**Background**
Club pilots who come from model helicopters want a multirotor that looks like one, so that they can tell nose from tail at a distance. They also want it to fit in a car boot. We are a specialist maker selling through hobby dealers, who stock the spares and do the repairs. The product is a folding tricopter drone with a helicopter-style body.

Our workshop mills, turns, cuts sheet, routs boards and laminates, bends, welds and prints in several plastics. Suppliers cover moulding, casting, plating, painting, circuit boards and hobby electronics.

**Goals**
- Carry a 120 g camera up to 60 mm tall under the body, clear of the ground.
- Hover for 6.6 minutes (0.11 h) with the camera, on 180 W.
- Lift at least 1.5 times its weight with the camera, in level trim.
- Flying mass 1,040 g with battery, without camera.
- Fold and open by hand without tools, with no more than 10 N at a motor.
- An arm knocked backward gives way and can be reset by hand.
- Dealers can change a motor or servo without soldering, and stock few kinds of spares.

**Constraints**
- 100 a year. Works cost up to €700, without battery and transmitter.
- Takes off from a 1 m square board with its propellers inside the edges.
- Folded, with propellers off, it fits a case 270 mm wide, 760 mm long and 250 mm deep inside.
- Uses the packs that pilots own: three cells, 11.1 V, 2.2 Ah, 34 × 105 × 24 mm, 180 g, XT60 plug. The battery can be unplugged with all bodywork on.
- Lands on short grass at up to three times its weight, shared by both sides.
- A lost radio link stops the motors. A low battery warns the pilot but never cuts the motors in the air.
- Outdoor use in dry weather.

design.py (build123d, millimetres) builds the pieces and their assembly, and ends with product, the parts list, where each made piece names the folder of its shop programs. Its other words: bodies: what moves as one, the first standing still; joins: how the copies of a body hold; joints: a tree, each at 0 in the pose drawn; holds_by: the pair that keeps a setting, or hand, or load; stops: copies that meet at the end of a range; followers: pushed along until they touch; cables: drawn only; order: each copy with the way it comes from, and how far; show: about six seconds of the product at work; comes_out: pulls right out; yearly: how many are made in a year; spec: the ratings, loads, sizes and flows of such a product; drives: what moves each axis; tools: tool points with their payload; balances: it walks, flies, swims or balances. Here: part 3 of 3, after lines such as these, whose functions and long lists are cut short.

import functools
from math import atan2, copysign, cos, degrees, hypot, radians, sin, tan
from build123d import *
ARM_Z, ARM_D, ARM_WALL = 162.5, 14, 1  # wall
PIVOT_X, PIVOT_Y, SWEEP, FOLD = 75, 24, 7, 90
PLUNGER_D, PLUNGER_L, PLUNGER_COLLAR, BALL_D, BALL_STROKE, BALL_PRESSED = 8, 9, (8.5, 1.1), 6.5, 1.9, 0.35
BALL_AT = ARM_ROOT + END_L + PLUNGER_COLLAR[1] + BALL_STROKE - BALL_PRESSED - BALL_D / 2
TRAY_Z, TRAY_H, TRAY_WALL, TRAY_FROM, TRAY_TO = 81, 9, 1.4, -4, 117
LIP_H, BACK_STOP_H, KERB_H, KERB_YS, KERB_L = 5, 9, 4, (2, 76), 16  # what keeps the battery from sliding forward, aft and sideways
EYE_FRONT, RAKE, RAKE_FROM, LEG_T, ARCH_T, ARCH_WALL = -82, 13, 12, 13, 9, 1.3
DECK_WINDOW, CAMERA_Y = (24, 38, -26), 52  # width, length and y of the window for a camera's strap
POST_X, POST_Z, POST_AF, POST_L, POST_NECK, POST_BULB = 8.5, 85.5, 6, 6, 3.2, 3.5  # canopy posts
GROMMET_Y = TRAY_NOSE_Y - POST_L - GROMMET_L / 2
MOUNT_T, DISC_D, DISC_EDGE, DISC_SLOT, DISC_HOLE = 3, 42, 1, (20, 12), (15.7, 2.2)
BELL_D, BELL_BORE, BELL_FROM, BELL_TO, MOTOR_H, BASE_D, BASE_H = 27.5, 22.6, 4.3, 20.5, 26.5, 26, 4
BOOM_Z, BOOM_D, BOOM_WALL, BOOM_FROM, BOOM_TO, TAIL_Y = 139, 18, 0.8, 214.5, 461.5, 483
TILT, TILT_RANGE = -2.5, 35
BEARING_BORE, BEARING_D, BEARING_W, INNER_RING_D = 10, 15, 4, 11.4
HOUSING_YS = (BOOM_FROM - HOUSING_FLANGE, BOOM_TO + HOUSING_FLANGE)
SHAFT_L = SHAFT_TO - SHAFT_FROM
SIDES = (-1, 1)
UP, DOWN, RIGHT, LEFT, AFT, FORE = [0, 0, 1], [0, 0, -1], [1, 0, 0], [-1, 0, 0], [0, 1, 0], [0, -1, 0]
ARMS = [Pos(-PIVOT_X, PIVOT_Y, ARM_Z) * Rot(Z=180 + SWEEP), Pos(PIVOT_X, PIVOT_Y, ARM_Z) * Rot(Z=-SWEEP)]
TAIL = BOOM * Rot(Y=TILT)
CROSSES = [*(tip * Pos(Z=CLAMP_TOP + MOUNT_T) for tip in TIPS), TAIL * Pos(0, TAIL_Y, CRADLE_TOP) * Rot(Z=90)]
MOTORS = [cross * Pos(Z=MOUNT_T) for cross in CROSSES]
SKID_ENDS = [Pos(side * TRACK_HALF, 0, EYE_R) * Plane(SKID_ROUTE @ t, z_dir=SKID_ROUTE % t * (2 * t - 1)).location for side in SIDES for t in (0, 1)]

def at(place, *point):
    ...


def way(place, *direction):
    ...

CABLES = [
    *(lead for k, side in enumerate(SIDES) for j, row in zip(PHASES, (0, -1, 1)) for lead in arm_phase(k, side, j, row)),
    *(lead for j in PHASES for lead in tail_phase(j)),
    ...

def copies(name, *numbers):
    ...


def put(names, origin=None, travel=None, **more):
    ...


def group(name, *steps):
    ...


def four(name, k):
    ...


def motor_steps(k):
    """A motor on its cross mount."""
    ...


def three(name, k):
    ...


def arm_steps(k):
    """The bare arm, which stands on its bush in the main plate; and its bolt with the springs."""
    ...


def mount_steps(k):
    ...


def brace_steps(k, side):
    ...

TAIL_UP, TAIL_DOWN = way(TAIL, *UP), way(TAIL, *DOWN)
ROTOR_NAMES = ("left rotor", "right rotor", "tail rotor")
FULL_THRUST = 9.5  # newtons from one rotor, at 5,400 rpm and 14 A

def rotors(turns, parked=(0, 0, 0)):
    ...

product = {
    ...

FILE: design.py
    "joins": [
        # The knurled inserts are melted in, not pressed cold
        *([insert_name, host, "press"] for host, numbers in (("Battery tray-1", (1, 2, 5, 6, *range(13, 19))), ("Front block-1", (3, 7, 9, 10, 11, 12)), ("Boom saddle-1", (4, 8))) for insert_name in copies("Insert", *numbers)),
        *([f"Skid insert-{n}", f"Landing arch-{(n + 1) // 2}", "press"] for n in (1, 2, 3, 4)),
        *([f"Cable bush-{n}", host, "glue"] for n, host in enumerate((*copies("Motor disc", 1, 2), *copies("Arm tube", 1, 2)), 1)), *([f"Shaft bush-{n}", "Tilt shaft-1", "glue"] for n in (1, 2)),
        *([f"Skid foot-{n}", f"Skid-{n}", "glue"] for n in (1, 2)),
        *([f"Skid plug-{n}", f"Skid-{(n + 1) // 2}", "glue"] for n in (1, 2, 3, 4)), *([f"Battery pad-{n}", "Battery tray-1", "glue"] for n in (1, 2)),
        ["Windscreen-1", "Canopy-1", "glue"], *([f"Grommet-{n}", "Canopy-1", "snap"] for n in (1, 2)),
        *([f"Arm tube-{n}", f"{piece}-{n}", "glue"] for n in (1, 2) for piece in ("Pivot sleeve", "Arm end", "Tube bush")),
        *([f"{piece}-{n}", f"{host}-{n}", how] for n in (1, 2) for piece, host, how in (("Pivot bush", "Pivot sleeve", "glue"), ("Plunger body", "Arm end", "press"))),
        *([f"Brace end-{n + end}", f"Brace rod-{n}", "glue"] for n in (1, 2) for end in (0, 2)),
        ["Boom collar-1", "Tail boom-1", "clamp"], *([f"Bearing housing-{n}", other, "glue"] for n in (1, 2) for other in ("Tail boom-1", f"Bearing outer ring-{n}")),
        *([f"Bearing inner ring-{n}", "Tilt shaft-1", "glue"] for n in (1, 2)),  # both rings with a medium retaining compound, from which they can be pulled
        ["Tail cradle-1", "Tilt shaft-1", "clamp"], ["Tilt lever-1", "Tilt shaft-1", "glue"], *(["Ball link-1", f"Ball stud, thread lock-{n}", "snap"] for n in (1, 2)),
        ["Battery socket-1", "Power board-1", "solder"],
        ["Battery plug-1", "Battery socket-1", "press"],  # held by its sprung contacts, and pulled by hand after each flight
        # Speed controllers and receiver are stuck on with double-sided tape, and peel off
        *([f"Foam tape-{n}", other, "glue"] for n in (1, 2, 3) for other in ("Main plate-1", f"Speed controller-{n}")), ["Receiver-1", "Main plate-1", "glue"],
        ["Battery strap-1", "Battery-1", "tie"], ["Battery strap-1", "Battery tray-1", "tie"],  # closed by hook and loop
    ],
    "joints": [
        # The canopy pulls off both its posts to change the battery; the arms fold through its cut-out shoulders
        {"name": "canopy", "type": "slide", "on": "frame", "moves": "canopy", "at": [0, GROMMET_Y, POST_Z], "axis": FORE, "range": [0, 90], "comes_out": True, "holds_by": ["Grommet-1", "Canopy post, thread lock-1"]},
        # An arm folds by hand: 8 N at its motor lifts the ball out of its notch, and the sprung washers hold it wherever it is left
        *({"name": f"{name} fold", "type": "hinge", "on": "frame", "moves": f"{name} arm", "at": [side * PIVOT_X, PIVOT_Y, ARM_Z], "axis": [0, 0, side], "range": [0, FOLD],
           "holds_by": [f"Friction washer-{n}", f"Pivot sleeve-{n}"]} for name, side, n in (("left", -1, 1), ("right", 1, 2))),
        *({"name": f"{name} detent", "type": "slide", "on": f"{name} arm", "moves": f"{name} ball", "at": at(arm, -BALL_AT, 0, 0), "axis": way(arm, *LEFT),
           "range": [BALL_PRESSED - BALL_STROKE, BALL_PRESSED]} for name, arm in zip(("left", "right"), ARMS)),
        {"name": "tail tilt", "type": "hinge", "on": "frame", "moves": "tail", "at": [0, HOUSING_YS[1] - BEARING_W / 2, BOOM_Z], "axis": AFT, "range": [-TILT_RANGE - TILT, TILT_RANGE - TILT]},
        *({"name": name, "type": "hinge", "on": on, "moves": name, "at": at(motor, 0, 0, BELL_TO / 2), "axis": way(motor, *UP)} for name, on, motor in zip(ROTOR_NAMES, ("left arm", "right arm", "tail"), MOTORS)),
    ],
    "stops": [{"joint": f"{name} fold", "at": angle, "between": pair} for n, name in ((1, "left"), (2, "right"))
              for angle, pair in ((0, [f"Arm end-{n}", "Centre block-1"]), (FOLD, [f"Arm tube-{n}", f"Stop spacer-{n}"]))],
    "followers": [{"joint": f"{name} detent", "between": [f"Plunger ball-{n}", "Centre block-1"], "toward": 1} for n, name in ((1, "left"), (2, "right"))],
    # 700 rpm/V gives 0.0136 N m an ampere: 9 A lasting, 14 A peak, and on three cells 7,500 rpm unloaded, 5,400 with the propeller
    "drives": [
        *({"joint": name, "by": [f"Motor stator-{k + 1}", f"Motor rotor-{k + 1}"], "rated": 0.12, "peak": 0.19, "speed": 7500 * 6} for k, name in enumerate(ROTOR_NAMES)),
        {"joint": "tail tilt", "by": ["Servo case-1", "Servo output-1"], "rated": 0.15, "peak": 0.4, "speed": 500},
    ],
    "tools": [{"on": "Landing arch-1", "at": [0, CAMERA_Y, TRAY_Z - ARCH_T], "payload_kg": 0.12}],  # a small camera, strapped under the deck
    "balances": True,
    "cables": CABLES,
    "order": [
        put("Main plate-1"),
        put(copies("Board damper", 1, 2, 3, 4), UP, 10), put(four("Board nut, thread lock", 1), DOWN, 10),
        group("saddle", put("Boom saddle-1"), put("Insert-4", LEFT, 8), put("Insert-8", RIGHT, 8)), put("@saddle", DOWN, 20),
        *(group(f"bearing {n}", put(f"Bearing housing-{n}"), put([f"Bearing outer ring-{n}", f"Bearing inner ring-{n}"], outside, 10)) for n, outside in ((1, FORE), (2, AFT))),
        group("shaft", put("Tilt shaft-1"), put("@bearing 2", AFT, 30), put("Shaft bush-1", FORE, 5), put("Shaft bush-2", AFT, 5)),
        group("lever", put("Tilt lever-1"), put("Ball stud, thread lock-2", FORE, 10), put("Ball link-1", FORE, 10)),
        group("boom", put("Tail boom-1"), put("Boom collar-1", AFT, 25), put("@shaft", AFT, SHAFT_L), put("@bearing 1", FORE, 30), put("Cradle shim-1", FORE, 15),
              put("@lever", FORE, 15), put("Key screw, thread lock-1", TAIL_UP, 10)),
        put("@boom", DOWN, 25), put(copies("Boom cap", 1, 2), DOWN, 20), put(four("Boom screw", 0), UP, 30), put(four("Lock nut", 0), DOWN, 15),
        # The servo is changed from below: two screws out, and the link off its ball
        group("servo", put(["Servo case-1", "Servo output-1"]), put("Servo horn-1", AFT, 10), put("Horn screw, thread lock-1", AFT, 10), put("Ball stud, thread lock-1", AFT, 10)),
        put("@servo", FORE, 25), put(copies("Servo screw", 1, 2), FORE, 30),
        put(copies("Board post", 1, 2, 3, 4), DOWN, 10), put(four("Board nut, thread lock", 0), UP, 10),
        group("power", put("Power board-1"), put("Battery socket-1", DOWN, 10)), put("@power", DOWN, 10), put(four("Board screw, thread lock", 0), DOWN, 10),
        put("Foam tape-3", DOWN, 10), put("Speed controller-3", DOWN, 15),
        group("block", put("Front block-1"), put("Insert-3", LEFT, 8), put("Insert-7", RIGHT, 8), put(copies("Insert", 9, 10, 11, 12), UP, 8)), put("@block", DOWN, 15),
        put(copies("Side frame", 1, 2), DOWN, 60), put(copies("Frame screw, thread lock", 3, 4), LEFT, 15), put(copies("Frame screw, thread lock", 7, 8), RIGHT, 15),
        group("undercarriage", put("Battery tray-1"), put(copies("Insert", 1, 2), LEFT, 8), put(copies("Insert", 5, 6), RIGHT, 8), put(copies("Insert", 13, 14, 15, 16), DOWN, 8), put(copies("Insert", 17, 18), FORE, 8),
              put(copies("Canopy post, thread lock", 1, 2), FORE, 8), put(copies("Battery pad", 1, 2), UP, 15), put("Landing arch-1", DOWN, 15), put("Landing arch-2", DOWN, 15), put(four("Arch screw, thread lock", 0), DOWN, 20),
              put(four("Skid insert", 0), DOWN, 8), put(copies("Skid", 1, 2), FORE, 280), put(four("Skid grub screw, thread lock", 0), DOWN, 8), put(copies("Skid foot", 1, 2), DOWN, 15),
              *(put(f"Skid plug-{n}", way(end, *UP), 8) for n, end in enumerate(SKID_ENDS, 1))),
        put("@undercarriage", DOWN, 40), put(copies("Frame screw, thread lock", 1, 2), LEFT, 15), put(copies("Frame screw, thread lock", 5, 6), RIGHT, 15),
        *(brace_steps(k, side) for k, side in enumerate(SIDES)), put("@brace 1", DOWN, 20), put("@brace 2", DOWN, 20),
        put("Brace screw-1", LEFT, 15), put("Brace screw-2", RIGHT, 15), put("Lock nut-5", RIGHT, 8), put("Lock nut-6", LEFT, 8), put("Collar screw-1", LEFT, 25), put("Lock nut-7", RIGHT, 8),
        put("Flight board-1", UP, 30), put(four("Board nut, thread lock", 2), UP, 30), put("Receiver-1", UP, 30), put(copies("Foam tape", 1, 2), UP, 35), put(copies("Speed controller", 1, 2), UP, 35),
        *arm_steps(0), *arm_steps(1),
        put("@arm 1", UP, 20), put("@arm 2", UP, 20), put("Centre block-1", UP, 25), put(copies("Stop spacer", 1, 2), UP, 25), put("Top plate-1", UP, 15), put(four("Stop screw, thread lock", 0), UP, 35),
        put("@bolt 1", UP, 40), put("@bolt 2", UP, 40), put(copies("Pivot nut", 1, 2), DOWN, 10),
        *mount_steps(0), *mount_steps(1), put(three("Bullet connector", 2) + three("Bullet connector", 3), UP, 30),
        put("Cradle shim-2", AFT, 15), put("Tail cradle-1", AFT, 15), put("Key screw, thread lock-2", TAIL_UP, 10), put("Pinch screw, thread lock-1", way(TAIL, *LEFT), 15),
        motor_steps(2), put("@motor 3", TAIL_UP, 10), put(four("Mount screw, thread lock", 2), TAIL_DOWN, 20), put(three("Bullet connector", 4), FORE, 20),
        put(copies("Propeller", 1, 2), UP, 20), put("Propeller-3", TAIL_UP, 20), put(copies("Propeller nut", 1, 2), UP, 10), put("Propeller nut-3", TAIL_UP, 10),
        {"put": ["Battery-1"], "path": [[0, 0, LIP_H], [0, -150, 0]]}, put("Battery strap-1", in_place="threaded"), put("Battery plug-1", AFT, 20),
        group("pod", put("Canopy-1"), put(copies("Grommet", 1, 2), AFT, 10), put("Windscreen-1", [0, -0.6, 0.8], 30)), put("@pod", FORE, 90),
    ],
    "show": [
        {"move": rotors(2), "seconds": 1.2, "steady": True},
        {"move": {**rotors(5), "tail tilt": 32}, "seconds": 1.2, "steady": True},
        {"move": {**rotors(9), "tail tilt": -28}, "seconds": 1.6, "steady": True},
        {"move": {**rotors(10, (107, 62, 0)), "tail tilt": -TILT}, "seconds": 1},
        {"move": {"left fold": FOLD, "right fold": FOLD}, "seconds": 1.4},
        {"move": {"canopy": 90}, "seconds": 0.8},
    ],
    "spec": {"grams": 1040, "volts": 11.1, "watts": 180, "run_hours": 0.11, "use": "outdoor",
             "loads": [{"on": f"Cross mount-{k + 1}", "newtons": FULL_THRUST, "way": way(cross, *UP), "at": at(cross, 0, 0, MOUNT_T)} for k, cross in enumerate(CROSSES)]},
}
